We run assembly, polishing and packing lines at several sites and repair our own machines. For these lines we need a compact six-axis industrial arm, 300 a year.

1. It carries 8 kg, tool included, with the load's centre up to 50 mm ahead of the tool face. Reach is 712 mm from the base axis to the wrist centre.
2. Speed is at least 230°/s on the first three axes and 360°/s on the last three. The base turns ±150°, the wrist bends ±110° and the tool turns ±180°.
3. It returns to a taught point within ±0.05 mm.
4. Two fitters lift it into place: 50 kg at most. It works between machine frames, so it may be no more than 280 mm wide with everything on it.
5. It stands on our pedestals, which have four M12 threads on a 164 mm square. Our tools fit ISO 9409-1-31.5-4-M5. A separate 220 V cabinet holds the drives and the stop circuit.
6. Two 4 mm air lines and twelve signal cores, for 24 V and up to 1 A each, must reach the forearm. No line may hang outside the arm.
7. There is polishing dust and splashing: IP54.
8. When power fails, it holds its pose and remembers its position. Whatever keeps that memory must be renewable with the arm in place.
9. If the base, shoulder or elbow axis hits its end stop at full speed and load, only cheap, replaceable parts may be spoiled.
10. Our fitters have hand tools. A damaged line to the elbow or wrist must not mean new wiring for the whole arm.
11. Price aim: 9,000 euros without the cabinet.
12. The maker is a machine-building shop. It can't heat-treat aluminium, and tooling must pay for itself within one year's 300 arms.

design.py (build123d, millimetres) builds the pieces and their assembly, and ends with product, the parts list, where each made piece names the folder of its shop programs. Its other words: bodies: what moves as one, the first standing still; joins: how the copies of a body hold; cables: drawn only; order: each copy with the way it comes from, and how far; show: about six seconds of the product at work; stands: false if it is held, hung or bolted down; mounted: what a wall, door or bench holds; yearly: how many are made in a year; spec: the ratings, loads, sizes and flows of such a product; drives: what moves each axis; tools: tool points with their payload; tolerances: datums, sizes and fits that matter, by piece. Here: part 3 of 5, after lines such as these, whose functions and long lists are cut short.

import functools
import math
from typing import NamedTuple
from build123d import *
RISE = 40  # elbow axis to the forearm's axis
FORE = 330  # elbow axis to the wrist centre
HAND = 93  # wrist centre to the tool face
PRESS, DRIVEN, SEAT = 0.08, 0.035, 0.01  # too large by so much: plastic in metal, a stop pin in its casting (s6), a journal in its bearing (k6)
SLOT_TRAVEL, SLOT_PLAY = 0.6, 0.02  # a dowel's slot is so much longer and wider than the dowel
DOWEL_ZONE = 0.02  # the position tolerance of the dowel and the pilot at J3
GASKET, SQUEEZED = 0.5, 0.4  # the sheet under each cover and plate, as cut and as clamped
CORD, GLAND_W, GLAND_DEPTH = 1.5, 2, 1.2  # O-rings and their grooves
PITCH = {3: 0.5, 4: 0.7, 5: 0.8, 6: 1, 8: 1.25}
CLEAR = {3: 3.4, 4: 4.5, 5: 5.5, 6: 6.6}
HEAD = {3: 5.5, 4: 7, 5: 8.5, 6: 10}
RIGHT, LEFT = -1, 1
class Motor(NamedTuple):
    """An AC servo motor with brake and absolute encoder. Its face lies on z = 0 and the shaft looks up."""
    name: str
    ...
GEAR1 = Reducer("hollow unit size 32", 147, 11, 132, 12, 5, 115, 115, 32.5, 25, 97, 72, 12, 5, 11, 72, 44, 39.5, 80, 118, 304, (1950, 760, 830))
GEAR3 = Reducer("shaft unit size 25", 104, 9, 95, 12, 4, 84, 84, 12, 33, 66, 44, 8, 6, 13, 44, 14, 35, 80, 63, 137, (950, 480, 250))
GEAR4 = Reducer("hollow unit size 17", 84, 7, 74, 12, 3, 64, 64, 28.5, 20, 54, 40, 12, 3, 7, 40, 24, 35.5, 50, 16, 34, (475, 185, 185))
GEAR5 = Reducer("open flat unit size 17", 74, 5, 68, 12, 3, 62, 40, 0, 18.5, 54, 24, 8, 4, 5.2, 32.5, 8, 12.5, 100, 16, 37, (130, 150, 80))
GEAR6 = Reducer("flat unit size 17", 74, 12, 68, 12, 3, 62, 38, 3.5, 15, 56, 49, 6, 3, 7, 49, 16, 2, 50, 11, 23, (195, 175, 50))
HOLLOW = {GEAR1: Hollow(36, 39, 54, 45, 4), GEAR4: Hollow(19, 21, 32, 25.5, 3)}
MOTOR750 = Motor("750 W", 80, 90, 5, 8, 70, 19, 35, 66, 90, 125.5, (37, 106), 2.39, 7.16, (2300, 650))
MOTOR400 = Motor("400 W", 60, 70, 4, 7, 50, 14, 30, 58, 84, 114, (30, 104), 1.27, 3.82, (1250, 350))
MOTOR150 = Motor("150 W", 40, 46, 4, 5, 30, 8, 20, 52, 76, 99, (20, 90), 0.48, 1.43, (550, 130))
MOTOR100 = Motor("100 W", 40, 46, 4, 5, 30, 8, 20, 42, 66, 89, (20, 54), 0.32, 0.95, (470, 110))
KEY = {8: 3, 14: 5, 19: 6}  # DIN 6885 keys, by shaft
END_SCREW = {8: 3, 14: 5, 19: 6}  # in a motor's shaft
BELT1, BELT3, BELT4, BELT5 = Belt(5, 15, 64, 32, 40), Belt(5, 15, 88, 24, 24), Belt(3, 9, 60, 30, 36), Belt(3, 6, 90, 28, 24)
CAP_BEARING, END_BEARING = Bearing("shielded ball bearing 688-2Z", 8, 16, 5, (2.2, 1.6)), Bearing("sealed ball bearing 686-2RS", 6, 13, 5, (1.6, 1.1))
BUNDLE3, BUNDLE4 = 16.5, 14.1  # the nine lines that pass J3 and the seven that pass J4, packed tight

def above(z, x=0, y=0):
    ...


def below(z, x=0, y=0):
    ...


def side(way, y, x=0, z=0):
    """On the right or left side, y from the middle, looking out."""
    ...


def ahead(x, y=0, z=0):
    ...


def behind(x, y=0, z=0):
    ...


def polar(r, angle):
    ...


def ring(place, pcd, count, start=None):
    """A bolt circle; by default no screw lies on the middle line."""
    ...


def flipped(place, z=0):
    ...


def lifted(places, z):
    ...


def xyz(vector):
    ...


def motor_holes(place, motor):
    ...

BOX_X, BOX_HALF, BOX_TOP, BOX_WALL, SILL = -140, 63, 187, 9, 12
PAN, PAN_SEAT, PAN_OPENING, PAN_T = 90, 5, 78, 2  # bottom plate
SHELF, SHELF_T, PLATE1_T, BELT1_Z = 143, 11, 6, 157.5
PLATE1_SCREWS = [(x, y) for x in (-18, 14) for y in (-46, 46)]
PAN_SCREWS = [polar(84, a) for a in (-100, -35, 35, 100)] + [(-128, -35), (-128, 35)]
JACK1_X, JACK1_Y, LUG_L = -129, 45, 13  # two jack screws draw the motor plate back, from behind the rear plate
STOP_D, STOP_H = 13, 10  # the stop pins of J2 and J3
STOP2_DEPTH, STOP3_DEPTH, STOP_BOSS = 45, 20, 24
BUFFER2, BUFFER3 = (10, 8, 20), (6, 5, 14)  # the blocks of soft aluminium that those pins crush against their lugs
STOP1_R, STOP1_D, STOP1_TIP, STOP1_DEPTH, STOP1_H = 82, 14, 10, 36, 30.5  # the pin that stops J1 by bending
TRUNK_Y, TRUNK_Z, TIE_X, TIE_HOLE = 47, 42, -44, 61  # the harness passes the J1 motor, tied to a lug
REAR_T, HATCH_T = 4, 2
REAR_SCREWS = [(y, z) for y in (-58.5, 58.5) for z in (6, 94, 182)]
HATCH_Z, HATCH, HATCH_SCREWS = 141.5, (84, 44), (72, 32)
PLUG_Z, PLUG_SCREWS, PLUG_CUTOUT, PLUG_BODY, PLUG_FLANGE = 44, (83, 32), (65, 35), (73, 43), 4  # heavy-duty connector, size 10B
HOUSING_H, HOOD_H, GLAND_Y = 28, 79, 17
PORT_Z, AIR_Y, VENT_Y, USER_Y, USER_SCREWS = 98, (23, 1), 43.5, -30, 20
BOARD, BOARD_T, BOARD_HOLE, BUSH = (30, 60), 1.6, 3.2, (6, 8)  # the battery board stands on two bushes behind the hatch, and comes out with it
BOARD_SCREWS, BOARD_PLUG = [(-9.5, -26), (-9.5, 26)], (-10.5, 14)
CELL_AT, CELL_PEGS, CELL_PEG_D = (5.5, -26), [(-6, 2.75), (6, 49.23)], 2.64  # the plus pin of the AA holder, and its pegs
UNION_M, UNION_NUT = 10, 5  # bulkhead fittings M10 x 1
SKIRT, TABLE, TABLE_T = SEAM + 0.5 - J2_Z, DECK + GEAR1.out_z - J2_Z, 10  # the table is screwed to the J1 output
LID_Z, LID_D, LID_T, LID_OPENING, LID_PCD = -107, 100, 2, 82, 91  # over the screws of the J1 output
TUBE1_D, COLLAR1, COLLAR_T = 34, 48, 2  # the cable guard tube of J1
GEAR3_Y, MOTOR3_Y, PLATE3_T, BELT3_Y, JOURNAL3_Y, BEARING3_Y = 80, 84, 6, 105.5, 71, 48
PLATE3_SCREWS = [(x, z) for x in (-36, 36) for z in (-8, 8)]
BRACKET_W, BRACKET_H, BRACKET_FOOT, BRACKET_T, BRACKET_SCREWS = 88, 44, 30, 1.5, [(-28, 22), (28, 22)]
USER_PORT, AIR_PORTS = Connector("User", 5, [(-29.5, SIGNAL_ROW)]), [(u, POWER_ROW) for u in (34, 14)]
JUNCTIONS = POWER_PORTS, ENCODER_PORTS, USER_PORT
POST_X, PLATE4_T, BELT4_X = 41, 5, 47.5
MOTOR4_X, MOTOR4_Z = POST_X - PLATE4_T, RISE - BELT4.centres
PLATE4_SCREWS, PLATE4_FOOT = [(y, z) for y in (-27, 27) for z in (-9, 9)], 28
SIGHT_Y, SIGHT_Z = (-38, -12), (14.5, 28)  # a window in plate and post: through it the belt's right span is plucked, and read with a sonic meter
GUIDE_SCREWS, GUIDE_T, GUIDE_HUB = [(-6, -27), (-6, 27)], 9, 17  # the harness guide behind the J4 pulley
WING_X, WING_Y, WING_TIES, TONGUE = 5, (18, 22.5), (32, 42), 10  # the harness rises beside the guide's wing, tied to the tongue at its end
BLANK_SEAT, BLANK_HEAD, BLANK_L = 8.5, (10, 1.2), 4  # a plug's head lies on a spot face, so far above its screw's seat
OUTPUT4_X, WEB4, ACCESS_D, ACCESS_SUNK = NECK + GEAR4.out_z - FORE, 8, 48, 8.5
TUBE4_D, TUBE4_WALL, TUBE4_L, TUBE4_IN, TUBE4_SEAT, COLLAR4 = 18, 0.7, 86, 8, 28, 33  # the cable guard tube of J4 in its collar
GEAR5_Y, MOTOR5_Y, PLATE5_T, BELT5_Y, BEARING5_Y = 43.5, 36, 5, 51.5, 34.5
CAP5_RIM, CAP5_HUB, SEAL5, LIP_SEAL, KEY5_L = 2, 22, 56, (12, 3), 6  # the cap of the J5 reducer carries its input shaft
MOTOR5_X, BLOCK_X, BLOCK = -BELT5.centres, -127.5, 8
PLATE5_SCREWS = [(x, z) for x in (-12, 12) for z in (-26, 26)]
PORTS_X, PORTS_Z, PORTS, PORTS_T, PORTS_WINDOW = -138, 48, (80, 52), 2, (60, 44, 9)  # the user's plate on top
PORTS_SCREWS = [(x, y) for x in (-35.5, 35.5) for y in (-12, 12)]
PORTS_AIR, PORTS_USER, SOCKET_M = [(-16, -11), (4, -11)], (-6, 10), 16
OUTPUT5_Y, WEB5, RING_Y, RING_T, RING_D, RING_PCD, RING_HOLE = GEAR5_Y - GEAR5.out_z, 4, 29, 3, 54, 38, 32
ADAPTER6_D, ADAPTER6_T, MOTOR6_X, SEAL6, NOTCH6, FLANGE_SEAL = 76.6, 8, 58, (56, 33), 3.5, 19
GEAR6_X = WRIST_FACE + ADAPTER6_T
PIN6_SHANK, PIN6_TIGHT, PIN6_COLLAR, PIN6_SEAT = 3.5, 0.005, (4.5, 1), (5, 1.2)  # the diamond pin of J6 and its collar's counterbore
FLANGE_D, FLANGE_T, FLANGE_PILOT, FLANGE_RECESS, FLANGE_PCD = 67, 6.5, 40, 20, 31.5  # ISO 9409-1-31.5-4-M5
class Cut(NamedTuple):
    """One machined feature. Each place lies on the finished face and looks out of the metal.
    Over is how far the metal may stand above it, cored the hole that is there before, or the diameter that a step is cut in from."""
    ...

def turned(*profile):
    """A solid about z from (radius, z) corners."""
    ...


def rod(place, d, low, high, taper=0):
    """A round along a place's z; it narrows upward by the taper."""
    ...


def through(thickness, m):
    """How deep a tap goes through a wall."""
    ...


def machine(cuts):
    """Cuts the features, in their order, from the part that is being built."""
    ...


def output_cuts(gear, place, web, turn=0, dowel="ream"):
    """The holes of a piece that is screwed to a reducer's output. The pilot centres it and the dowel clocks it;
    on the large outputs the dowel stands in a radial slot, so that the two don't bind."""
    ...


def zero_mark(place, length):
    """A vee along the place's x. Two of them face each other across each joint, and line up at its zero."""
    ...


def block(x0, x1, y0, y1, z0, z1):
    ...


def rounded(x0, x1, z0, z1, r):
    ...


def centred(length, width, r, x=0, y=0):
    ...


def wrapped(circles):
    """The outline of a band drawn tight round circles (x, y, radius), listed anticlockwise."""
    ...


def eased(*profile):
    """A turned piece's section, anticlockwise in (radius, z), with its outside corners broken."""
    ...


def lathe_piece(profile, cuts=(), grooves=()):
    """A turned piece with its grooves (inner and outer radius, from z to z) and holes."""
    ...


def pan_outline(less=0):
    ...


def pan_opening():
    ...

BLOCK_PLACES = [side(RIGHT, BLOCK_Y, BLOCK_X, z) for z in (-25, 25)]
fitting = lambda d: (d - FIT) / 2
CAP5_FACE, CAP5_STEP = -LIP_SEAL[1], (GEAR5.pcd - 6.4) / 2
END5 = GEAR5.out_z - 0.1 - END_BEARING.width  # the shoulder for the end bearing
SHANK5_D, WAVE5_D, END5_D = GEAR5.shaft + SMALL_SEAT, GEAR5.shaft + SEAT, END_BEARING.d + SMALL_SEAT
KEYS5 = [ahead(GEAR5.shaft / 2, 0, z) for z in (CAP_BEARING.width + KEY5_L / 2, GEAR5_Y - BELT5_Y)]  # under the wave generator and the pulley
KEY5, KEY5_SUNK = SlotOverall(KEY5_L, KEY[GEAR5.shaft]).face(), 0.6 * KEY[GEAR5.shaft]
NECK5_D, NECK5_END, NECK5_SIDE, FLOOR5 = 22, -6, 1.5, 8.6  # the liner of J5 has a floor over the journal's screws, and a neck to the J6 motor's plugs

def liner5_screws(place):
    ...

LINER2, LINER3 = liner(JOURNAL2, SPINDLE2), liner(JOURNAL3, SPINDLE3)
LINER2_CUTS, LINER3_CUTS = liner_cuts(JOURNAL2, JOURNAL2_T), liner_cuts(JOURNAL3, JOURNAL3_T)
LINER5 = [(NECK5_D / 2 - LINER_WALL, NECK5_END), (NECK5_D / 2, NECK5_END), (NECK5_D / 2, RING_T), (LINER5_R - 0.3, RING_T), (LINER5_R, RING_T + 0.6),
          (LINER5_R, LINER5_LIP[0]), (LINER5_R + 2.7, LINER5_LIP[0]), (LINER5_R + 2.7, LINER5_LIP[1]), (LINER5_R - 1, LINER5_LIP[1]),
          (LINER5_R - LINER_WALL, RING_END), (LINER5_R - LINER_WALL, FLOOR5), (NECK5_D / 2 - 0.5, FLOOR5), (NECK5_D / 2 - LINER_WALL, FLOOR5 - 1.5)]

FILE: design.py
LINER5_CUTS = [Cut("Tongue", "pocket", [below(NECK5_END)], rounded(-16, NECK5_SIDE, -16, 16, 4.2), RING_T - NECK5_END - 0.5),
               Cut("Room for the heads", "pocket", [below(RING_T) * Rot(0, 0, 45 + 90 * k) * Pos(RING_PCD / 2) for k in range(4)],
                   rounded(-3.3, 7, -3.3, 3.3, 3.2), 3.4),
               Cut("Screws", "drill", liner5_screws(below(RING_T)), CLEAR[3], FLOOR5 - RING_T)]


def make_j2_liner():
    return lathe_piece(LINER2, LINER2_CUTS)


def make_j3_liner():
    return lathe_piece(LINER3, LINER3_CUTS)


def make_j5_liner():
    """The J6 leads are tied to its tongue, so that their plugs take no twist."""
    return lathe_piece(LINER5, LINER5_CUTS)


FLANGE_TOP, FLANGE_SEAT = HAND - GEAR6_X - GEAR6.out_z, 3
FLANGE = eased((GEAR6.out_d / 2, -2.5), (FLANGE_D / 2, -2.5), (FLANGE_D / 2, FLANGE_T - 1), (FLANGE_D / 2 - 1, FLANGE_T), (FLANGE_PILOT / 2 - 0.01, FLANGE_T),
               (FLANGE_PILOT / 2 - 0.01, FLANGE_TOP),
               (FLANGE_RECESS / 2, FLANGE_TOP), (FLANGE_RECESS / 2, FLANGE_TOP - 6), (0, FLANGE_TOP - 6), (0, 0), (GEAR6.out_d / 2, 0))
FLANGE_CUTS = [Cut("Counterbores", "bore", ring(above(FLANGE_T), GEAR6.out_pcd, GEAR6.out_screws), HEAD[3] + 0.5, FLANGE_T - FLANGE_SEAT),
               *output_cuts(GEAR6, above(FLANGE_T), FLANGE_T),
               Cut("Tool screws", "tap", ring(above(FLANGE_TOP), FLANGE_PCD, 4), 5, through(FLANGE_TOP, 5)),
               Cut("Tool dowel", "ream", ring(above(FLANGE_TOP), FLANGE_PCD, 1, 180), 5, FLANGE_TOP),
               Cut("Collar seat", "bore", [below(0, GEAR6.pin_pcd / 2)], *PIN6_SEAT),
               Cut("O-ring groove", "groove", [below(0)], FLANGE_SEAL + CORD, GLAND_DEPTH),
               zero_mark(above(FLANGE_T, -FLANGE_D / 2 + 2), 5)]


def make_tool_flange():
    """ISO 9409-1-31.5-4-M5."""
    return lathe_piece(FLANGE, FLANGE_CUTS)


# A guard tube keeps the harness off the fast input of a hollow reducer. Its collar is pressed into a web, and shut in between that and the output.
def collar(d, seat, web):
    grip = (seat + PRESS) / 2
    return [(d / 2, 0.1), (d / 2, COLLAR_T + 0.1), (grip, COLLAR_T + 0.1), (grip, web - 1), (grip - 0.3, web)]


TUBE1_R, TUBE1_BORE, TUBE1_L = (TUBE1_D - 1) / 2, TUBE1_D - 4, 88
TUBE1 = eased((TUBE1_BORE / 2, -TUBE1_L), (TUBE1_R, -TUBE1_L), (TUBE1_R, 0.1), *collar(COLLAR1, TUBE1_D, TABLE_T), (TUBE1_BORE / 2 + 0.8, TABLE_T),
              (TUBE1_BORE / 2, TABLE_T - 0.8))
TUBE4_BORE, MOUTH_D, MOUTH_L = TUBE4_D - 2 * TUBE4_WALL, 24, 3.5


def mouth(z):
    """A bell mouth for the harness, from its rim at z down to the guard tube's bore."""
    return [(MOUTH_D / 2 - 1, z), (TUBE4_BORE / 2 + 0.8, z - 0.8), (TUBE4_BORE / 2, z - MOUTH_L + 1)]


TUBE4_COLLAR = eased(((TUBE4_D - PRESS) / 2, 0.1), *collar(COLLAR4, TUBE4_SEAT, WEB4), (MOUTH_D / 2, WEB4), (MOUTH_D / 2, TUBE4_IN + MOUTH_L),
                     *mouth(TUBE4_IN + MOUTH_L), (TUBE4_BORE / 2, TUBE4_IN), ((TUBE4_D - PRESS) / 2, TUBE4_IN))
PLUG_R, PLUG_SEAL, PLUG_SEAL_Z, PLUG_KNOB = ACCESS_D / 2 - 0.06, 45, -2.2, 6
ACCESS_PLUG = eased((0, -4.5), (PLUG_R - 0.3, -4.5), (PLUG_R, -3.9), (PLUG_R, 0), (PLUG_R + 1.3, 0), (PLUG_R + 1.3, 1.2), (5, 1.2),
                    (5, PLUG_KNOB), (0, PLUG_KNOB))
ACCESS_PLUG_GROOVES = [(ACCESS_D / 2 - GLAND_DEPTH, PLUG_R, PLUG_SEAL_Z - GLAND_W / 2, PLUG_SEAL_Z + GLAND_W / 2)]
ACCESS_PLUG_JIG = [Cut("Draw hole", "tap", [above(PLUG_KNOB)], 4, 6)]
STOP1_TAPER = 20, 23  # from the shank to the tip
J1_STOP = [(0, -STOP1_DEPTH), (fitting(STOP1_D) - 1, -STOP1_DEPTH), (fitting(STOP1_D), 1.5 - STOP1_DEPTH), (fitting(STOP1_D), STOP1_TAPER[0]),
           (STOP1_TIP / 2, STOP1_TAPER[1]), (STOP1_TIP / 2, STOP1_H - 0.5), (STOP1_TIP / 2 - 0.5, STOP1_H), (0, STOP1_H)]


def stop_pin(depth):
    r = (STOP_D + DRIVEN) / 2
    return [(0, -depth), (r - 0.6, -depth), (r, 1.5 - depth), (r, STOP_H - 0.8), (r - 0.8, STOP_H), (0, STOP_H)]


def make_j1_guard_tube():
    return lathe_piece(TUBE1)


def make_j4_guard_tube():
    """Steel, and borne at both ends, so that the harness can't bend it on to the input."""
    with BuildPart() as tube:
        with BuildSketch(Plane.XY.offset(TUBE4_IN)):
            Circle(TUBE4_D / 2)
            Circle(TUBE4_BORE / 2, mode=Mode.SUBTRACT)
        extrude(amount=-TUBE4_L)
    return tube.part


def make_j4_collar():
    """The harness turns and slides freely in its mouth."""
    return lathe_piece(TUBE4_COLLAR)


def make_j4_guide():
    """Shields the harness from the J4 pulley, bears the guard tube's free end, and has a wing on which the loops of J3 and J4 meet."""
    back, tongue = TUBE4_L - TUBE4_IN - (OUTPUT4_X + FORE - POST_X) + 1, POST_X - WING_X - TONGUE / 2
    with BuildPart() as guide:
        with BuildSketch(Plane.XY.offset(GUIDE_T)):
            Circle(HOLLOW[GEAR4].end / 2)
            for spot in GUIDE_SCREWS:
                add(wrapped([(0, 0, 13), (*spot, 5)]))
        extrude(amount=-4)
        add([rod(above(0, *spot), 10, 0, GUIDE_T) for spot in GUIDE_SCREWS])
        add(rod(above(0), MOUTH_D, GUIDE_T, GUIDE_HUB))
        add(block(WING_TIES[0] - RISE - 4.5, WING_TIES[1] - RISE + 4.5, *WING_Y, GUIDE_T - 4, tongue + TONGUE))
        add([block(z - RISE - 2.3, z - RISE + 2.3, 0, WING_Y[1], tongue - 3, tongue) for z in WING_TIES], mode=Mode.SUBTRACT)  # for the ties
        add(turned((0, 0), (TUBE4_D / 2 + 1, 0), (TUBE4_D / 2 + 1, GUIDE_T - 4), (TUBE4_D / 2 + 0.15, GUIDE_T - 3), (TUBE4_D / 2 + 0.15, back),
                   (TUBE4_BORE / 2, back), *mouth(GUIDE_HUB)[::-1], (0, GUIDE_HUB)), mode=Mode.SUBTRACT)
        machine([Cut("Screws", "drill", on(GUIDE_T, GUIDE_SCREWS), CLEAR[4], GUIDE_T)])
    return guide.part


def make_access_plug():
    """Closes the way by which the forearm's screws are driven; its O-ring seals and holds it, and an M4 screw draws it."""
    return lathe_piece(ACCESS_PLUG, ACCESS_PLUG_JIG, ACCESS_PLUG_GROOVES)


def make_j1_stop():
    return lathe_piece(J1_STOP)


def make_stop_pin():
    return lathe_piece(stop_pin(STOP2_DEPTH))


def make_short_stop_pin():
    return lathe_piece(stop_pin(STOP3_DEPTH))


def make_pad(size):
    with BuildPart() as buffer:
        Box(*size, align=(Align.CENTER, Align.CENTER, Align.MIN))
    return buffer.part


def make_buffer():
    return make_pad(BUFFER2)


def make_small_buffer():
    return make_pad(BUFFER3)


def rim(belt, teeth):
    return belt.radius(teeth) - belt.land


def toothed(belt, teeth):
    """A pulley's outline: each groove has a round floor, two flanks and two rounded tips. One lies toward +x."""
    (depth, floor, tip, angle), r = belt.groove, rim(belt, teeth)
    flank, across = Vector(polar(1, angle)), Vector(polar(1, angle + 90))
    foot = Vector(r - depth + floor, 0) + across * floor
    start = foot + across * tip
    centre = start + flank * (math.sqrt(start.dot(flank) ** 2 - start.length ** 2 + (r - tip) ** 2) - start.dot(flank))
    half = [foot, centre - across * tip, centre + (centre.normalized() - across).normalized() * tip, centre.normalized() * r]
    other = [Vector(p.X, -p.Y) for p in half]
    pitch = [Edge.make_three_point_arc(*other[:0:-1]), Edge.make_line(other[1], other[0]), Edge.make_three_point_arc(other[0], (r - depth, 0), foot),
             Edge.make_line(foot, half[1]), Edge.make_three_point_arc(*half[1:]),
             Edge.make_three_point_arc(half[3], polar(r, 180 / teeth), other[3].rotate(Axis.Z, 360 / teeth))]
    return Face(Wire([edge.rotate(Axis.Z, 360 * k / teeth) for k in range(teeth) for edge in pitch]))


def hollow_pulley(belt, end, r):
    """The section out to r of a pulley whose back lies on a hollow input's end at z = 0. It has no flange, so that the belt slides on."""
    low = -belt.width - 3
    return [(end.bore / 2, low), (r, low), (r, 0), (fitting(end.pilot), 0), (fitting(end.pilot), 1.4), (fitting(end.pilot) - 0.4, 1.8), (end.bore / 2, 1.8)]


def hollow_pulley_cuts(belt, end):
    return [Cut("Screws", "drill", ring(above(0), end.pcd, 6), CLEAR[end.m], belt.width + 3)]


def make_hollow_pulley(belt, end):
    """Cut from toothed pulley bar."""
    with BuildPart() as pulley:
        extrude(toothed(belt, belt.driven), 2 * belt.width, dir=(0, 0, 1), both=True)
        add(turned(*hollow_pulley(belt, end, belt.radius(belt.driven))), mode=Mode.INTERSECT)
        machine(hollow_pulley_cuts(belt, end))
    return pulley.part


def make_j1_pulley():
    return make_hollow_pulley(BELT1, HOLLOW[GEAR1])


def make_j4_pulley():
    return make_hollow_pulley(BELT4, HOLLOW[GEAR4])


# ================================================================ plates
def plate(outline, thickness, cuts=()):
    with BuildPart() as sheet:
        extrude(outline, thickness, dir=(0, 0, 1))
        machine(cuts)
    return sheet.part


def pierced(outline, holes, windows=()):
    """An outline with its round holes (points, diameter) and windows."""
    with BuildSketch() as flat:
        add(outline)
        for spots, d in holes:
            with Locations(*spots):
                Circle(d / 2, mode=Mode.SUBTRACT)
        for window in windows:
            add(window, mode=Mode.SUBTRACT)
    return flat.face()


def corners(length, width, x=0, y=0):
    return [(x + u * length / 2, y + v * width / 2) for u in (-1, 1) for v in (-1, 1)]


def on(z, spots):
    return [above(z, *spot) for spot in spots]


class MotorPlate(NamedTuple):
    """Carries a motor by its pilot, and slides in slots to tighten the belt."""
    motor: Motor
    turn: float
    outline: Face
    thickness: float
    screws: list
    m: int
    slide: float  # the slots' direction

    @property
    def blank(self):
        return pierced(self.outline, [([(0, 0)], self.motor.pilot - 3)])

    @property
    def cuts(self):
        top, width = above(self.thickness), CLEAR[self.m] + 0.2
        return [Cut("Pilot", "seat", [flipped(above(0))], self.motor.pilot, self.thickness + 0.3, cored=self.motor.pilot - 3),
                Cut("Slots", "pocket", [below(0, *spot) * Rot(0, 0, self.slide) for spot in self.screws], SlotCenterToCenter(3, width).face(),
                    self.thickness + 0.3),
                Cut("Motor screws", "tap", [flipped(p) for p in motor_holes(Rot(0, 0, self.turn), self.motor)], self.motor.m,
                    through(self.thickness, self.motor.m))]


PLATE1_L = 84
PLATE1 = MotorPlate(MOTOR750, 0, centred(PLATE1_L, 103, 4), PLATE1_T, PLATE1_SCREWS, 5, 0)
PLATE1_JIG = [Cut("Jack screws", "tap", [behind(-PLATE1_L / 2, way * JACK1_Y, PLATE1_T / 2) for way in (RIGHT, LEFT)], 4, 11)]
PLATE3 = MotorPlate(MOTOR400, 90, (Circle(42.5) & Rectangle(90, 68)).face(), PLATE3_T, PLATE3_SCREWS, 5, 90)
PLATE4_OUTLINE = (rounded(-22, PLATE4_FOOT, -32, 32, 6) - rounded(-40, MOTOR4_Z - SIGHT_Z[0], -50, SIGHT_Y[1], 3)).face()
PLATE4 = MotorPlate(MOTOR150, -90, PLATE4_OUTLINE, PLATE4_T, [(z, y) for y, z in PLATE4_SCREWS], 4, 0)
PLATE4_JIG = [Cut("Jack screw", "tap", [ahead(PLATE4_FOOT, 0, PLATE4_T / 2)], 3, 9)]
PLATE5_BACK = -25
PLATE5 = MotorPlate(MOTOR100, 0, rounded(PLATE5_BACK, 21.5, -31, 31, 4.5), PLATE5_T, PLATE5_SCREWS, 3, 0)
PLATE5_JIG = [Cut("Jack screw", "tap", [behind(PLATE5_BACK, 0, PLATE5_T / 2)], 3, 7.5)]
BLOCK_L = 58
BLOCK_JIG = [Cut("Screws", "drill", on(BLOCK, [(0, p.position.Z) for p in BLOCK_PLACES]), CLEAR[3], BLOCK),
             Cut("Jack screw", "drill", [behind(-BLOCK / 2, 0, BLOCK / 2)], CLEAR[3], BLOCK)]


def make_j1_motor_plate():
    return plate(PLATE1.blank, PLATE1_T, PLATE1.cuts + PLATE1_JIG)


def make_j3_motor_plate():
    return plate(PLATE3.blank, PLATE3_T, PLATE3.cuts)


def make_j4_motor_plate():
    return plate(PLATE4.blank, PLATE4_T, PLATE4.cuts + PLATE4_JIG)


def make_j5_motor_plate():
    return plate(PLATE5.blank, PLATE5_T, PLATE5.cuts + PLATE5_JIG)


def make_tension_block():
    """Its jack screw draws the J5 motor plate back."""
    return plate(Rectangle(BLOCK, BLOCK_L).face(), BLOCK, BLOCK_JIG)


# The rear plate and what it carries are drawn with x up and y to the left.
PLUG_SPOTS, HATCH_SPOTS = corners(*PLUG_SCREWS[::-1], PLUG_Z), corners(*HATCH_SCREWS[::-1], HATCH_Z)
USER_SPOTS, USER_D = corners(USER_SCREWS, USER_SCREWS, PORT_Z, USER_Y), 16
HATCH_WINDOW = centred(HATCH_SCREWS[1], HATCH_SCREWS[0] - 10, 2)
# Each plate's outline with its screw holes, which its gasket shares.
REAR = pierced(rounded(1, BOX_TOP - 0.5, -BOX_HALF, BOX_HALF, 3), [([(z, y) for y, z in REAR_SCREWS], CLEAR[4])])
HATCH_PLATE = pierced(centred(*HATCH[::-1], 3), [(corners(*HATCH_SCREWS[::-1]), CLEAR[3])])
SERVICE = pierced(centred(*PORTS, 8), [(PORTS_SCREWS, CLEAR[3])])
BOTTOM = pierced(pan_outline(0.5), [(PAN_SCREWS, CLEAR[4])])
LID = pierced(Circle(LID_D / 2).face(), [([polar(LID_PCD / 2, 45 + 90 * k) for k in range(4)], CLEAR[3])])
REAR_BLANK = pierced(REAR, [([(PORT_Z, y) for y in (*AIR_Y, VENT_Y)], UNION_M + 0.3), ([(PORT_Z, USER_Y)], USER_D + 0.5)],
                     [centred(*PLUG_CUTOUT[::-1], 3, PLUG_Z), HATCH_WINDOW.moved(Pos(HATCH_Z))])
REAR_CUTS = [Cut("Connector screws", "tap", on(REAR_T, PLUG_SPOTS), 4, through(REAR_T, 4)),
             Cut("Hatch and socket screws", "tap", on(REAR_T, HATCH_SPOTS + USER_SPOTS), 3, through(REAR_T, 3))]


def make_rear_plate():
    return plate(REAR_BLANK, REAR_T, REAR_CUTS)


def make_battery_hatch():
    return plate(HATCH_PLATE, HATCH_T)


def make_service_plate():
    return plate(pierced(SERVICE, [(PORTS_AIR, UNION_M + 0.3), ([PORTS_USER], SOCKET_M + 0.3)]), PORTS_T)


def make_bottom_plate():
    return plate(BOTTOM, PAN_T)


def make_lid():
    return plate(LID, LID_T)


def make_rear_gasket():
    return plate(pierced(REAR, [], [rounded(SILL, BOX_TOP - BOX_WALL, BOX_WALL - BOX_HALF, BOX_HALF - BOX_WALL, 2)]), GASKET)


def make_hatch_gasket():
    return plate(pierced(HATCH_PLATE, [], [HATCH_WINDOW]), GASKET)


def make_service_gasket():
    return plate(pierced(SERVICE, [], [centred(*PORTS_WINDOW)]), GASKET)


def make_bottom_gasket():
    return plate(pierced(BOTTOM, [], [pan_opening()]), GASKET)


def make_lid_gasket():
    return plate(pierced(LID, [([(0, 0)], LID_OPENING)]), GASKET)


PANEL_AT = Rot(90, 0, 0)  # the face of the bracket's panel from which the plugs come
BRACKET_BEND = 2 * BRACKET_T  # its outer radius


def bracket_foot():
    outline = rounded(-BRACKET_W / 2, BRACKET_W / 2, -BRACKET_FOOT, BRACKET_FOOT, 4) & rounded(-BRACKET_W, BRACKET_W, BRACKET_BEND, 99, 1)
    return pierced(outline, [(BRACKET_SCREWS, CLEAR[4])])


def bracket_panel():
    outline = rounded(-BRACKET_W / 2, BRACKET_W / 2, -BRACKET_H, BRACKET_H, 3) & rounded(-BRACKET_W, BRACKET_W, BRACKET_BEND, 99, 1)
    return pierced(outline, [(AIR_PORTS, UNION_M + 0.3)], [centred(*(v + 0.3 for v in kind.size), 0.4, *spot) for kind in JUNCTIONS for spot in kind.spots])


def make_junction_bracket():
    """Holds each line's own connector, with the signals in one row and 220 V and air in the other."""
    with BuildPart() as bracket:
        with BuildSketch(Plane.YZ):
            with Locations((BRACKET_BEND, BRACKET_BEND)):
                Circle(BRACKET_BEND)
                Circle(BRACKET_BEND - BRACKET_T, mode=Mode.SUBTRACT)
            Rectangle(BRACKET_BEND, BRACKET_BEND, align=Align.MIN, mode=Mode.INTERSECT)
        extrude(amount=BRACKET_W / 2, both=True)
        extrude(bracket_foot(), BRACKET_T, dir=(0, 0, 1))
        extrude(bracket_panel().moved(PANEL_AT), BRACKET_T, dir=(0, 1, 0))
    return bracket.part


def make_battery_board():
    """Keeps the count of the six absolute encoders while the supply is off."""
    holes = [(BOARD_SCREWS, BOARD_HOLE), ([(CELL_AT[0] + x, CELL_AT[1] + y) for x, y in CELL_PEGS], CELL_PEG_D)]
    return plate(pierced(Rectangle(*BOARD).face(), holes), BOARD_T)


# ================================================================ bought: reducers, motors, pulleys, belts and bearings
RUN = 0.05  # between the fixed and the turning part of a unit, at its bearings


def key(d, low, high, more=0):
    """A shaft's key, toward +x; with more, its keyway."""
    return block(0, d / 2 + 0.4 * KEY[d] + more, -KEY[d] / 2, KEY[d] / 2, low, high)


def gear_levels(gear):
    """Inside a reducer: the floor, the underside of the output disc, the top of the housing."""
    return 3 - gear.depth if gear.depth > 5 else 1.5, gear.out_z - gear.thread - 2.5 * PITCH[gear.out_m] - 1.3, max(gear.out_z - 4, gear.flange)


def input_d(gear):
    return HOLLOW[gear].end if gear in HOLLOW else gear.shaft


def make_reducer_housing(gear):
    """Circular spline, outer ring of the crossed roller bearing and input cap."""
    (floor, _, top), r, hole, spigot, body = gear_levels(gear), gear.out_d / 2 + RUN, input_d(gear) / 2 + RUN, gear.spigot / 2 - 0.01, gear.body / 2 - 0.01
    back = [(hole, -gear.depth), (spigot, -gear.depth), (spigot, 0)] if gear.depth else [(gear.spigot / 2, 0)]
    outside = [*back, (gear.od / 2, 0), (gear.od / 2, gear.flange), *[(body, gear.flange), (body, top)] * (top > gear.flange)]
    screws = ring(above(gear.flange), gear.pcd, gear.screws)
    notches = Cut("Notches", "pocket", [p * Rot(0, 0, 360 * (k + 0.5) / gear.screws) for k, p in enumerate(screws)], rounded(-3.1, 9, -3.1, 3.1, 3), NOTCH6)
    return lathe_piece(eased(*outside, (r, top), (r, floor), (back[0][0], floor)),
                       [Cut("Screws", "drill", screws, CLEAR[gear.m], gear.flange), *[notches] * (gear is GEAR6)],
                       [(r, r + 2, top - 5 - RUN, top - 2 + RUN)])


def output_taps(gear):
    return [Cut("Screws", "tap", ring(above(gear.out_z), gear.out_pcd, gear.out_screws), gear.out_m, gear.thread),
            Cut("Dowel", "ream", ring(above(gear.out_z), gear.pin_pcd, 1, 0), gear.pin, gear.pin + 2)]


def make_reducer_output(gear, bore=0):
    """Flexspline and inner ring of the crossed roller bearing."""
    (floor, disc, top), r = gear_levels(gear), gear.out_d / 2 - 0.01
    hole = bore / 2 if gear.shaft in KEY else gear.shaft / 2 + 0.3
    return lathe_piece([(r - 1, floor + 1), (r, floor + 1), (r, top - 5), (r + 2, top - 5), (r + 2, top - 2), (r, top - 2), (r, gear.out_z - 0.4),
                        (r - 0.4, gear.out_z), (hole, gear.out_z), (hole, disc), (r - 1, disc)], output_taps(gear))


def input_taps(gear):
    return [Cut("Screws", "tap", ring(below(-gear.reach), HOLLOW[gear].pcd, 6), HOLLOW[gear].m, 2 * HOLLOW[gear].m)] if gear in HOLLOW else []


def make_reducer_input(gear, motor=None, shaft_end=0):
    """The wave generator: on a hollow shaft, on a keyed stub, or on a hub for a motor whose shaft ends at shaft_end."""
    (floor, disc, _), wave, low = gear_levels(gear), gear.out_d / 2 - 1.3, -gear.reach
    cam = min(floor + 1.5 + 0.12 * gear.out_d, disc - 0.5)
    bore, high = (HOLLOW[gear].bore / 2, gear.out_z - 1) if gear in HOLLOW else (0, shaft_end + END_SCREW[motor.shaft] - 2 if motor else disc - 0.3)
    with BuildPart() as shaft:
        add(turned(*dict.fromkeys([(bore, low), (input_d(gear) / 2, low), (input_d(gear) / 2, floor + RUN), (input_d(gear) / 2 + 2, floor + RUN),
                                   (input_d(gear) / 2 + 2, floor + 1.5), (wave, floor + 1.5), (wave, cam), (gear.shaft / 2, cam), (gear.shaft / 2, high),
                                   (bore, high)])))
        if gear in HOLLOW:
            machine([Cut("Pilot", "seat", [below(low)], HOLLOW[gear].pilot, 2), *input_taps(gear)])
        elif motor:
            machine([Cut("Bore", "seat", [below(low)], motor.shaft, shaft_end - low),
                     Cut("End screw", "drill", [above(high)], CLEAR[END_SCREW[motor.shaft]], high - shaft_end)])
            add(key(motor.shaft, low, shaft_end, 0.2), mode=Mode.SUBTRACT)
        else:
            add(key(gear.shaft, low + 1, -gear.depth - 1))
    return shaft.part


def make_wave_generator(gear):
    """Of an open unit: dished, and bored and keyed for the maker's own shaft."""
    low, r, hub, wave = CAP_BEARING.width, gear.shaft / 2, gear.shaft / 2 + 1.8, gear.out_d / 2 - 1.3
    high, dish, face = low + KEY5_L, CAP5_HUB / 2 + 1, gear_levels(gear)[1] - 0.6
    with BuildPart() as cam:
        add(turned((r, low), (hub, low), (hub, low + 0.5), (dish, low + 0.5), (dish + 2, face - 6), (wave, face - 6), (wave, face), (hub, face), (hub, high),
                   (r, high)))
        add(key(gear.shaft, low, high, 0.2), mode=Mode.SUBTRACT)
    return cam.part


def make_parallel_key():
    return plate(KEY5, KEY[GEAR5.shaft])


def make_lip_seal():
    """Its lip looks up, at the grease."""
    r, (od, width) = SHANK5_D / 2, LIP_SEAL
    return lathe_piece([(r + 0.4, 0), (od / 2, 0), (od / 2, width), (od / 2 - 0.5, width), (od / 2 - 0.5, 0.8), (r + 0.9, 0.8), (r + 0.6, width - 0.5),
                        (r, width - 0.8)])


def rotor_section(motor, gap=0):
    """Shaft, magnets and brake disc, from the shaft's end to the encoder."""
    r, core, disc = motor.shaft / 2 + gap, 0.25 * motor.square + 8 * gap, (motor.stator + motor.brake) / 2
    front, back = -motor.flange - 4 + gap, 4 - motor.stator - gap
    return [(0, -motor.brake - 6 - gap), (r, -motor.brake - 6 - gap), (r, -disc - 2 - gap), (1.2 * core, -disc - 2 - gap), (1.2 * core, 2 - disc + gap),
            (r, 2 - disc + gap), (r, back), (core, back), (core, front), (r, front),
            (r, motor.shaft_l - 0.5), (r - 0.5, motor.shaft_l), (0, motor.shaft_l)]


def socket(motor, way):
    """Where the power lead (way 1) or the encoder lead (way -1) leaves its plug, looking out."""
    return behind(-motor.plugs[0], way * 0.12 * motor.square, -motor.plugs[1])


@functools.cache
def make_motor(motor):
    """Flange, stator, brake, encoder and two keyed plugs."""
    size = motor.square
    with BuildPart() as housing:
        with BuildSketch():
            Rectangle(size, size)
            Circle(0.67 * size, mode=Mode.INTERSECT)
        extrude(amount=-motor.stator)
        add([rod(p, HEAD[motor.m] + 2.5, -motor.stator, -motor.flange) for p in ring(above(0), motor.pcd, 4)], mode=Mode.SUBTRACT)
        add([block(0, size, -HEAD[motor.m], HEAD[motor.m], -motor.stator, -motor.flange).moved(Rot(0, 0, 45 + 90 * k) * Pos(motor.pcd / 2)) for k in range(4)],
            mode=Mode.SUBTRACT)
        add(turned(*eased((0, -motor.length), (0.3 * size, -motor.length), (0.34 * size, 0.04 * size - motor.length), (0.34 * size, -motor.brake),
                          (0.38 * size, -motor.brake), (0.38 * size, -motor.stator), (motor.pilot / 2 - 0.01, -motor.stator),
                          (motor.pilot / 2 - 0.01, 2.5), (0, 2.5))))
        for way in (1, -1):
            with Locations(socket(motor, way)):
                Box(0.24 * size, 0.2 * size, 0.2 * size, align=(Align.CENTER, Align.CENTER, Align.MAX))
                with Locations((0.13 * size, way * 0.04 * size, -1)):
                    Box(0.04 * size, 0.06 * size, 0.18 * size, align=(Align.CENTER, Align.CENTER, Align.MAX))
        add(turned(*rotor_section(motor, RUN)), mode=Mode.SUBTRACT)
        machine([Cut("Screws", "drill", motor_holes(above(0), motor), CLEAR[motor.m], motor.flange)])
    return housing.part


def rotor_taps(motor):
    return [Cut("End screw", "tap", [above(motor.shaft_l)], END_SCREW[motor.shaft], 2.5 * END_SCREW[motor.shaft])]


@functools.cache
def make_rotor(motor):
    with BuildPart() as rotor:
        add(turned(*rotor_section(motor)))
        add(key(motor.shaft, 0.45 * motor.shaft_l, motor.shaft_l - 1))
        machine(rotor_taps(motor))
    return rotor.part

def pulley_taps(belt, teeth, shaft):
    return [Cut("Set screw", "tap", [ahead(rim(belt, teeth))], 4 if belt.pitch == 5 else 3, rim(belt, teeth) - shaft / 2)]


def make_pulley(belt, shaft, flanged=True):
    """A motor's with two flanges, or a reducer's with none; a keyway and a set screw's thread over it. The belt's middle is at z = 0."""
    teeth = belt.driver if flanged else belt.driven
    inner, outer = belt.width / 2 + 0.5, belt.face / 2
    with BuildPart() as pulley:
        extrude(toothed(belt, teeth), outer, dir=(0, 0, 1), both=True)
        if flanged:
            add([rod(place(0), 2 * rim(belt, teeth) + 4.6, inner, outer) for place in (above, below)])
        add(turned((0, -outer), (shaft / 2 + 0.4, -outer), (shaft / 2, 0.4 - outer), (shaft / 2, outer - 0.4), (shaft / 2 + 0.4, outer), (0, outer)),
            mode=Mode.SUBTRACT)
        machine(pulley_taps(belt, teeth, shaft))
        add(key(shaft, -outer, outer, 0.2), mode=Mode.SUBTRACT)
    return pulley.part


def on_belt(belt, s, h):
    """The point s along the belt, clockwise from the top of the motor's pulley, and h outside its pitch line."""
    r1, r2, a = belt.radius(belt.driver), belt.radius(belt.driven), belt.slant
    run, wrap = belt.centres * math.cos(a), r2 * (math.pi - 2 * a)
    if s < run:
        return (r1 + h) * math.sin(a) + s * math.cos(a), (r1 + h) * math.cos(a) - s * math.sin(a)
    if s < run + wrap:
        t = math.pi / 2 - a - (s - run) / r2
        return belt.centres + (r2 + h) * math.cos(t), (r2 + h) * math.sin(t)
    s -= run + wrap
    if s < run:
        return belt.centres + (r2 + h) * math.sin(a) - s * math.cos(a), -(r2 + h) * math.cos(a) - s * math.sin(a)
    t = a - math.pi / 2 - (s - run) / r1
    return (r1 + h) * math.cos(t), (r1 + h) * math.sin(t)


def make_belt(belt):
    (height, half), root, edges = belt.tooth, 0.37 * belt.pitch, []
    outline = ((-root, 0), (-half, 0.07 * belt.pitch), (0, height), (half, 0.07 * belt.pitch), (root, 0))
    teeth = [[on_belt(belt, (k + 0.5) * belt.pitch + u, -belt.land - depth) for u, depth in outline] for k in range(belt.teeth)]
    for (a, b, tip, c, d), (following, *_) in zip(teeth, teeth[1:] + teeth[:1]):
        edges += [Edge.make_line(a, b), Edge.make_three_point_arc(b, tip, c), Edge.make_line(c, d), Edge.make_line(d, following)]
    back = wrapped([(0, 0, belt.radius(belt.driver) + 0.24 * belt.pitch), (belt.centres, 0, belt.radius(belt.driven) + 0.24 * belt.pitch)])
    with BuildPart() as loop:
        extrude(Face(back.outer_wire(), [Wire(edges)]).moved(Pos(0, 0, -belt.width / 2)), belt.width, dir=(0, 0, 1))
    return loop.part


def make_bearing_ring(kind, outer):
    """A ring of a ball bearing; the inner one is drawn with the balls' track."""
    middle, track, w = (kind.d + kind.od) / 4, 0.09 * (kind.od - kind.d), kind.width
    if outer:
        return lathe_piece(eased((middle + 0.5, 0), (kind.od / 2, 0), (kind.od / 2, w), (middle + 0.5, w)),
                           grooves=[(middle, middle + track + RUN, 0.3 * w - RUN, 0.7 * w + RUN)])
    return lathe_piece(eased((kind.d / 2, 0), (middle - 0.5, 0), (middle - 0.5, 0.3 * w), (middle + track, 0.3 * w), (middle + track, 0.7 * w),
                             (middle - 0.5, 0.7 * w), (middle - 0.5, w), (kind.d / 2, w)))


def make_snap_ring(kind):
    """Series SW, sprung into its groove."""
    with BuildPart() as clip:
        with BuildSketch():
            Circle(kind.groove / 2 + kind.band)
            Circle(kind.groove / 2, mode=Mode.SUBTRACT)
            Rectangle(0.08 * kind.d, kind.d, align=(Align.CENTER, Align.MAX), mode=Mode.SUBTRACT)
        extrude(amount=kind.clip)
    return clip.part


def make_o_ring(bore):
    with BuildPart() as seal:
        Torus((bore + CORD) / 2, CORD / 2)
    return seal.part


# ================================================================ bought: screws and small parts
BUTTON = {3: (5.7, 1.65), 4: (7.6, 2.2)}
WASHER = {3: (3.2, 7, 0.5), 4: (4.3, 9, 0.8), 5: (5.3, 10, 1)}
HEX_KEY = {3: 2.5, 4: 3, 5: 4, 6: 5}


def hexagon(across, low, high):
    return Solid.extrude(Face(Wire.make_polygon([(*polar(across / math.sqrt(3), 60 * k), low) for k in range(6)])), (0, 0, high - low))


def screw(m, length, head, across, depth):
    """A shank with the section of its head, and a hexagon socket."""
    with BuildPart() as piece:
        add(turned((0, -length), (0.39 * m, -length), (m / 2, 0.12 * m - length), *head, (0, head[-1][1])))
        add(hexagon(across, head[-1][1] - depth, head[-1][1]), mode=Mode.SUBTRACT)
    return piece.part


def make_cap_screw(m, length):
    return screw(m, length, [(m / 2, 0), (HEAD[m] / 2, 0), (HEAD[m] / 2, 0.9 * m), (HEAD[m] / 2 - 0.09 * m, m)], HEX_KEY[m], 0.55 * m)


def make_button_screw(m, length):
    d, h = BUTTON[m]
    return screw(m, length, [(m / 2, 0), (d / 2, 0), (d / 2, 0.15 * h), (0.45 * d, 0.42 * h), (0.35 * d, 0.76 * h), (0.21 * d, h)], HEX_KEY[m] - 0.5, 0.6 * h)


def make_set_screw(m, length):
    return screw(m, length, [(m / 2, 0)], m / 2, 0.48 * m)


def make_hexagon_screw(m, length):
    with BuildPart() as piece:
        add([hexagon(HEAD[m], 0, 0.67 * m), rod(above(0), m, -length, 0)])
    return piece.part


def make_washer(m):
    bore, od, thickness = WASHER[m]
    return lathe_piece([(bore / 2, 0), (od / 2, 0), (od / 2, thickness), (bore / 2, thickness)])


def make_bonded_seal(bore, od, thickness):
    return lathe_piece([(bore / 2, 0), (od / 2, 0), (od / 2, thickness), (bore / 2, thickness)])


def make_dowel(d, length):
    return lathe_piece(eased((0, 0), (d / 2, 0), (d / 2, length), (0, length)))


def make_diamond_pin(d, length):
    """Its head has a slot's play and is relieved to two lands, so that it clocks an output and leaves the centring to the pilot.
    Its collar is shut in between the two faces.."""
    shank, collar, head, neck = (d + PIN6_TIGHT) / 2, PIN6_COLLAR[0] / 2, (d - SLOT_PLAY) / 2, PIN6_SHANK + PIN6_COLLAR[1]
    with BuildPart() as pin:
        add(lathe_piece(eased((0, 0), (shank, 0), (shank, PIN6_SHANK), (collar, PIN6_SHANK), (collar, neck), (head, neck), (head, length), (0, length))))
        with BuildSketch(Plane.XY.offset(neck)):
            Circle(d)
            Polygon((0.4 * d, 0), (0, 0.65 * d), (-0.4 * d, 0), (0, -0.65 * d), align=None, mode=Mode.SUBTRACT)
        extrude(amount=length - neck, mode=Mode.SUBTRACT)
    return pin.part


def make_screw_plug():
    """Soft and hollow, with two ribs that grip a counterbore of the elbow cap."""
    r, (head, high) = (HEAD[4] + 1) / 2, BLANK_HEAD
    ribs = [corner for z in (0.2 - BLANK_L, -BLANK_L / 2) for corner in ((r - 0.4, z), (r + 0.15, z + 0.9), (r + 0.15, z + 1.3), (r - 0.4, z + 1.3))]
    return lathe_piece([(0, 0), (r - 1.3, 0), (r - 1.3, -BLANK_L), (r - 0.4, -BLANK_L), *ribs, (r - 0.4, 0), (r + 0.4, 0), (head / 2, high / 2),
                        (head / 2 - 0.3, high), (0, high)])


BUSH_CUTS = [Cut("Thread", "tap", [above(BUSH[1])], 3, 5.5)]


def make_weld_bush():
    return lathe_piece([(0, 0), (BUSH[0] / 2, 0), (BUSH[0] / 2, BUSH[1]), (0, BUSH[1])], BUSH_CUTS)


def make_thin_nut(m, across):
    with BuildPart() as nut:
        add(hexagon(across, 0, UNION_NUT))
        Cylinder(m / 2, 3 * UNION_NUT, mode=Mode.SUBTRACT)
    return nut.part


def cable_tie(loop):
    """A strap 3.6 wide, drawn tight round an outline, with its head toward +x."""
    with BuildPart() as tie:
        extrude(Face(loop.outer_wire().offset_2d(1.2), [loop.outer_wire()]), 1.8, both=True)
        with Locations((loop.bounding_box().max.X + 0.2, 0, 0)):
            Box(4.6, 6.4, 6.2, align=(Align.MIN, Align.CENTER, Align.CENTER))
    return tie.part


def make_base_cable_tie():
    """Round the harness and through the lug, which lies toward -x."""
    lug = TRUNK_Y - TIE_HOLE + 2.7
    return cable_tie(wrapped([(0, -7.7, 7.8), (0, 7.7, 7.8), (lug, 5, 1), (lug, -5, 1)]))


def make_tongue_cable_tie():
    """Round the harness and the guide's tongue, which lies toward +y."""
    back, half = BUNDLE4 / 2 + WING_Y[1] - WING_Y[0], TONGUE / 2
    return cable_tie(wrapped([(0, 0, BUNDLE4 / 2), (half, back, 0.1), (-half, back, 0.1)]))


def make_wrist_cable_tie():
    r, x = NECK5_D / 2, -NECK5_SIDE
    y = math.sqrt(r * r - x * x)
    return cable_tie(Face(Wire([Edge.make_three_point_arc((x, y), (-r, 0), (x, -y)), Edge.make_three_point_arc((x, -y), (x + 0.4, 0), (x, y))])))


def lead_r(motor, body):
    """How far toward the plugs a motor's two leads lie on its round, whose radius is that share of its square."""
    return math.sqrt((body * motor.square + LEAD_D[motor] / 2) ** 2 - (0.12 * motor.square) ** 2)


def make_motor_cable_tie(motor, body, more=()):
    """Round a motor, its leads toward -x, and any more that lie on it."""
    leads = [(-lead_r(motor, body), way * 0.12 * motor.square, LEAD_D[motor] / 2 + 0.1) for way in (1, -1)]
    return cable_tie(wrapped([(0, 0, body * motor.square), *more, *leads]))


LEAD_D = {MOTOR750: 6.5, MOTOR400: 6, MOTOR150: 5, MOTOR100: 5}  # of the power leads
RIBBON = [(11.5, 32.3, 5.6), (-11.5, 32.3, 5.6)]  # the harness lies in two layers on the J2 motor's encoder


def make_p_clip(kind):
    """Its screw stands at the origin; the harness runs along y."""
    with BuildPart() as clip:
        with BuildSketch(Plane.XZ):
            with Locations((-kind.width / 2, 0)):
                Rectangle(kind.reach + kind.width / 2, kind.leg, align=Align.MIN)
            with Locations((kind.reach, kind.middle)):
                for more, mode in ((2 * kind.band, Mode.ADD), (0, Mode.SUBTRACT)):
                    RectangleRounded(kind.eye[0] + more, kind.eye[1] + more, (kind.eye[1] + more) / 2 - 0.1, mode=mode)
        extrude(amount=kind.width / 2, both=True)
        Cylinder(CLEAR[kind.m] / 2, 10, mode=Mode.SUBTRACT)
    return clip.part


SOCKET_BACK, SHROUD, PLUG_SPAN, CATCH_Z = 13, 11, (3, 19), 6  # a mated pair is 32 long


def make_junction_socket(kind):
    """Its shroud stands on the panel, and two wings snap behind it."""
    (width, height), wing, root = kind.size, -BRACKET_T - 0.1, 2 - SOCKET_BACK
    with BuildPart() as socket:
        extrude(centred(width + 2, height + 2, 0.8), SHROUD, dir=(0, 0, 1))
        extrude(centred(width + 0.1, height + 0.1, 0.5).moved(above(PLUG_SPAN[0])), SHROUD, dir=(0, 0, 1), mode=Mode.SUBTRACT)
        extrude(centred(width, height, 0.5), SOCKET_BACK, dir=(0, 0, -1))
        with Locations((width / 2, 0, root / 2), (-width / 2, 0, root / 2)):
            Box(2.4, 7, -root, mode=Mode.SUBTRACT)
        with BuildSketch(Plane.XZ):
            Polygon((width / 2 - 0.8, root), (width / 2, root), (width / 2 + 0.7, wing), (width / 2 - 0.1, wing), align=None)
            mirror(about=Plane.YZ)
        extrude(amount=3, both=True)
        with BuildSketch(Plane.YZ):
            Polygon((height / 2 + 1, CATCH_Z), (height / 2 + 1.9, CATCH_Z), (height / 2 + 1, CATCH_Z + 2.5), align=None)
        extrude(amount=1.5, both=True)
    return socket.part


def make_junction_plug(kind):
    """With the latch that keys it."""
    (width, height), (nose, back) = kind.size, PLUG_SPAN
    with BuildPart() as plug:
        extrude(centred(width, height, 0.5).moved(above(nose)), back - nose, dir=(0, 0, 1))
        with BuildSketch(Plane.YZ * Pos(height / 2)):
            Polygon((0, SHROUD + 2), (2, SHROUD + 2), (2, CATCH_Z - 0.1), (1.3, CATCH_Z - 0.1), (2, CATCH_Z - 2), (3, CATCH_Z - 2), (3, back), (2, back),
                    (2, SHROUD + 3.5), (0, SHROUD + 3.5), align=None)
        extrude(amount=2, both=True)
    return plug.part


TAG_T, TAG_REACH = 0.8, 16


def make_earth_tag():
    with BuildPart() as tag:
        add([rod(above(0), 8, 0, TAG_T), block(0, 9, -2, 2, 0, TAG_T), rod(ahead(8, 0, 2.2), 4.4, 0, TAG_REACH - 8)])
        Cylinder(2.15, 5, mode=Mode.SUBTRACT)
    return tag.part


# ================================================================ bought: connectors and fittings, each on the outside of its plate
UNION_LONG, UNION_SHORT, UNION_TAIL = 14, 5.5, 13


def make_air_union(height):
    with BuildPart() as union:
        add(turned(*eased((2.05, -UNION_TAIL), (UNION_M / 2, -UNION_TAIL), (UNION_M / 2, 0), (6, 0), (6, height), (3.6, height), (3.6, height - 3),
                          (2.05, height - 3))))
        add(hexagon(14, 0, 4.5) - rod(above(0), 8, 0, 5))
    return union.part


def make_release_collar():
    return lathe_piece(eased((2.05, -3), (3.6, -3), (3.6, 1.5), (5.2, 1.5), (5.2, 4), (2.05, 4)))


def make_vent():
    with BuildPart() as vent:
        add([turned(*eased((0, -9), (UNION_M / 2, -9), (UNION_M / 2, 0), (5.5, 0), (5.5, 6), (0, 6))), hexagon(13, 0, 3)])
    return vent.part


SOCKET_TAIL, SOCKET_HEAD = 13, 4


def make_wrist_socket():
    """The user's M12 socket on the forearm."""
    with BuildPart() as socket:
        add([rod(above(0), SOCKET_M, -SOCKET_TAIL, 0), hexagon(18, 0, SOCKET_HEAD)])
        machine([Cut("Thread", "bore", [above(SOCKET_HEAD)], 12, 8)])
    return socket.part


def make_dust_cap():
    """On its tether, which loops to the rear."""
    with BuildPart() as cap:
        with Locations(Pos(-11.5, 0, 3.6) * Rot(90, 0, 0)):
            Torus(4.6, 0.9)
        add([block(-20, 0, -2, 2, -3, 0.1), hexagon(18.2, 0, SOCKET_HEAD + 0.1)], mode=Mode.SUBTRACT)
        add(turned(*eased((0, SOCKET_HEAD - 5), (6, SOCKET_HEAD - 5), (6, SOCKET_HEAD), (8.5, SOCKET_HEAD), (8.5, SOCKET_HEAD + 3), (0, SOCKET_HEAD + 3))))
    return max(cap.solids(), key=lambda s: s.volume)


USER_FLANGE, USER_TAIL = 2.5, 10


def make_user_socket():
    with BuildPart() as socket:
        extrude(pierced(centred(26, 26, 3), [(corners(USER_SCREWS, USER_SCREWS), CLEAR[3])]), USER_FLANGE, dir=(0, 0, 1))
        add(turned(*eased((0, -USER_TAIL), (USER_D / 2, -USER_TAIL), (USER_D / 2, 1), (8.5, 1), (8.5, 7), (9.5, 7), (9.5, 15), (0, 15))))
    return socket.part


PEG_Z, PEG_Y, PEG_D, LEVER_Z = 22, 24, 6, (25, 44)
INSERT_DEPTH = 6


def make_connector_housing():
    """Bulkhead housing with its contact insert and four pegs."""
    length, width = PLUG_BODY
    with BuildPart() as housing:
        extrude(pierced(centred(width + 0.5, PLUG_SCREWS[0] + 10, 4), [(corners(*PLUG_SCREWS[::-1]), CLEAR[4])]), PLUG_FLANGE, dir=(0, 0, 1))
        extrude(centred(width, length, 4), HOUSING_H, dir=(0, 0, 1))
        extrude(centred(width - 9, length - 9, 3).moved(above(-INSERT_DEPTH)), HOUSING_H + INSERT_DEPTH + 8, dir=(0, 0, 1))
        add([rod(ahead(0, way * PEG_Y, PEG_Z), PEG_D, -width / 2 - 7, width / 2 + 7) for way in (RIGHT, LEFT)])
    return housing.part


def make_connector_hood():
    length, width = PLUG_BODY
    top = HOUSING_H + HOOD_H
    with BuildPart() as hood:
        extrude(centred(width, length, 4).moved(above(HOUSING_H)), HOOD_H, dir=(0, 0, 1))
        chamfer(hood.edges().group_by(Axis.Z)[-1], 1.5)
        extrude(centred(width - 8.8, length - 8.8, 3).moved(above(HOUSING_H)), HOOD_H - 8, dir=(0, 0, 1), mode=Mode.SUBTRACT)
        add([rod(ahead(way * width / 2, y, 40) * Rot(0, 90 - 90 * way, 0), 11, -1, 3) for way in (-1, 1) for y in (-14, 14)])
        for way in (RIGHT, LEFT):  # panels for a label
            extrude(centred(width - 12, 30, 2).moved(side(way, length / 2, 0, top - 22)), 0.4, dir=(0, -way, 0), mode=Mode.SUBTRACT)
        add(rod(ahead(width / 2, 4, 48), 12, -1, 12))  # the lock that keeps the levers shut
        extrude(centred(44, 20, 6, -46, 4).moved(ahead(width / 2 + 11)), 5, dir=(1, 0, 0))
        machine([Cut("Entries", "bore", [above(top, 0, way * GLAND_Y) for way in (RIGHT, LEFT)], 20, 8)])
    return hood.part


def make_connector_lever():
    """Shut over the pegs at the left end of the housing."""
    half, end, (low, high) = PLUG_BODY[1] / 2 + 3, PLUG_BODY[0] / 2 + 11.5, LEVER_Z
    arm = wrapped([(-40, 14, 7), (-PEG_Z - 1, PEG_Y, 7), (-low - 4, end - 4, 4), (-high + 4, end - 4, 4)])
    with BuildPart() as lever:
        for x in (half, -half - 4):
            extrude(arm.moved(ahead(x)), 4, dir=(1, 0, 0))
        add(block(-half - 4, half + 4, end - 5, end, low + 3, high - 3))
        add([rod(ahead(0, PEG_Y, PEG_Z), PEG_D, -half - 5, half + 5), block(-half - 5, half + 5, 0, PEG_Y, PEG_Z - PEG_D / 2, PEG_Z + PEG_D / 2)],
            mode=Mode.SUBTRACT)
    return lever.part


GLAND_H, STUB_D, STUB_H = 22, 19, 42


def make_cable_gland():
    with BuildPart() as gland:
        add([turned((STUB_D / 2, 0), (14, 0), (14, 9), (14.5, 9), (14.5, GLAND_H - 5), (11.5, GLAND_H), (STUB_D / 2, GLAND_H)),
             hexagon(29, 0, 6) - rod(above(0), 22, 0, 6)])
        add([rod(above(z), 30, 0, 0.8) - rod(above(z), 27.6, 0, 0.8) for z in (11.5, 15)], mode=Mode.SUBTRACT)
    return gland.part


def make_cable_end():
    """Where a cable from the control cabinet begins."""
    return lathe_piece(eased((0, -8), (STUB_D / 2, -8), (STUB_D / 2, STUB_H), (0, STUB_H)))


# ================================================================ where each piece stands, in the order of assembly
# Every screw goes in with thread locker, which also seals the threads that pass through a wall.
PLACES, BODIES, JOINS = {}, {}, []


def fit(body, name, *places):
    """Puts copies of a piece on a body, and gives their names."""
    known = PLACES.setdefault(name, [])
    copies = [f"{name}-{len(known) + k + 1}" for k in range(len(places))]
    known += places
    BODIES.setdefault(body, []).extend(copies)
    return copies


def put(copies, place=None, travel=0):
    """A step of the order; the copies come down the place's z."""
    return {"put": copies, **({"from": xyz(Plane(place).z_dir), "travel": travel} if place else {})}


def bring(body, name, places, travel=60, frame=Location()):
    places = [frame * p for p in places]
    return put(fit(body, name, *places), places[0], travel)


def group(name, steps, place=None, travel=0, **way):
    return [{"group": name, "steps": steps}, put(["@" + name], place, travel) | way]


def join(kind, step, copy):
    JOINS.extend([one, copy, kind] for one in step["put"])
    return step


def look(place, like):
    """The place, turned about its own axis until its x looks as that of another."""
    return Location(Plane(place.position, Plane(like).x_dir, Plane(place).z_dir))


def belt_frames(belt, motor_at, gear_at, level):
    """The belt's place, and the two pulleys with their teeth in mesh."""
    middle, axis = (motor_at * Pos(0, 0, level)).position, Plane(motor_at).z_dir
    across = gear_at.position - middle
    frame, top = Location(Plane(middle, across - axis * across.dot(axis), axis)), 90 - math.degrees(belt.slant)
    first = (belt.pitch / 2 - belt.centres * math.cos(belt.slant)) % belt.pitch
    return frame, frame * Rot(0, 0, top + 180 / belt.driver), frame * Pos(belt.centres) * Rot(0, 0, top - first / belt.pitch * 360 / belt.driven)


def set_screw(body, belt, shaft, pulley_at):
    name, length = ("Set screw M4x6", 6) if belt.pitch == 5 else ("Set screw M3x4", 4)
    return bring(body, name, [ahead(shaft / 2 + 0.4 * KEY[shaft] + length)], 40, pulley_at)


def pressed_dowel(body, gear, face, sunk, holder, kind="Dowel"):
    """The dowel that clocks an output, pressed so far into a face that looks out."""
    return join("press", bring(body, f"{kind} {gear.pin}x{2 * gear.pin + 2}", [above(-sunk, gear.pin_pcd / 2)], 30, face), holder)


def clocked(gear, face):
    """The tolerances of a face that lies on an output: its dowel's hole is held close to its pilot, so that both go in at once."""
    seat, pilot, hole = (xyz((face * Pos(x, 0, z)).position) for x, z in ((2 - gear.out_d / 2, 0), (gear.out_d / 2, 1.2), (gear.pin_pcd / 2, -2)))
    return {"datums": [seat, pilot], "features": [{"at": at, "size": "H7", "position": DOWEL_ZONE} for at in (pilot, hole)]}


def reducer(axis, gear, at, fixed, output, spun=None, rotor="input"):
    """A reducer with the dowel in its output. At J3, J5 and J6 no anvil gets behind the output, and the dowel is pressed into the link instead."""
    parts = fit(fixed, f"{axis} reducer housing", at) + fit(output, f"{axis} reducer output", at)
    parts += fit(f"{axis} {rotor}", f"{axis} reducer input", look(at, spun or at))
    return [put(parts)] if gear in (GEAR3, GEAR5, GEAR6) else [put(parts), pressed_dowel(output, gear, at * above(gear.out_z), gear.pin + 2, parts[1])]


def motor_on(axis, motor, at, body, screw_name, spun=None):
    """A motor and the screws that hold it to its plate or adapter."""
    parts = fit(body, f"{motor.name} motor", at) + fit(f"{axis} motor", f"{motor.name} rotor", look(at, spun or at))
    MOTORS[axis] = motor, at, body, parts
    return [put(parts, flipped(at), 80), bring(body, screw_name, [flipped(p, -motor.flange) for p in motor_holes(at, motor)], 140)]


def bearing(name, at, inner, outer, journal):
    rings = fit(inner, f"{name} bearing inner ring", at) + fit(outer, f"{name} bearing outer ring", at)
    JOINS.append([rings[0], journal, "press"])
    return rings


def input_stage(at, spun):
    """The keyed shaft, the cap and the two bearings that complete the open reducer of J5."""
    shaft, back = fit("J5 input", "J5 input shaft", spun), flipped(at)
    JOINS.append([shaft[0], "J5 reducer input-1", "press"])
    inner_key, outer_key = (join("press", bring("J5 input", "Parallel key", lifted([place], -KEY5_SUNK), 20, spun), shaft[0]) for place in KEYS5)
    cap = [put(fit("forearm", "J5 input cap", at)), o_ring("forearm", "J5 O-ring", at),
           join("press", put(fit("forearm", "Lip seal", at * above(CAP5_FACE)), back, 20), "J5 input cap-1"),
           put(bearing("J5 cap", at, "J5 input", "forearm", shaft[0]), at, 20)]
    return [*group("J5 shaft", [put(shaft), inner_key], back, 50), *group("J5 cap", cap, back, 40), outer_key,
            put(bearing("J5 end", at * above(END5), "J5 input", "wrist", shaft[0]), at, 30)]


def belted(axis, gear, gear_at, fixed, output, belt, level, motor_plate, plate_at, screw_name):
    """The two bench groups of a belted joint. The belt is hung on the motor's pulley while it is loose, and slides on to the reducer's as the motor goes in."""
    motor = motor_plate.motor
    frame, small, large = belt_frames(belt, plate_at, gear_at, level)
    gearing = reducer(axis, gear, gear_at, fixed, output, large)
    if gear in HOLLOW:
        end, back = HOLLOW[gear], look(gear_at * Pos(0, 0, -gear.reach), large)
        driven = fit(f"{axis} input", f"{axis} pulley", back)
        gearing += [put(driven, flipped(back), 40),
                    bring(f"{axis} input", {4: "Cap screw M4x25", 3: "Cap screw M3x16"}[end.m], ring(below(-belt.width - 3), end.pcd, 6), 40, back)]
    else:
        driven = fit(f"{axis} input", f"Plain pulley {belt.pitch}M {belt.driven}", large)
        gearing += [] if gear.depth else input_stage(gear_at, look(gear_at, large))
        gearing += [put(driven, large, 40), set_screw(f"{axis} input", belt, gear.shaft, large)]
    driver = fit(f"{axis} motor", f"Pulley {belt.pitch}M {belt.driver}", small)
    drive = [put(fit(fixed, f"{axis} motor plate", plate_at)), *motor_on(axis, motor, plate_at * Rot(0, 0, motor_plate.turn), fixed, screw_name, small),
             put(driver, small, 40), set_screw(f"{axis} motor", belt, motor.shaft, small)]
    loop = fit(fixed, f"{axis} belt", frame)
    BELTS.append({"follows": f"{axis} motor", "drive": f"{axis} input", "between": driver + driven, "belt": loop[0]})
    return gearing, [*drive, {"put": loop, "in_place": "wound"}]


def plate_screws(body, places, thickness, m, name, travel, frame=Location()):
    return [bring(body, f"Washer M{m}", lifted(places, thickness), travel, frame), bring(body, name, lifted(places, thickness + WASHER[m][2]), travel, frame)]
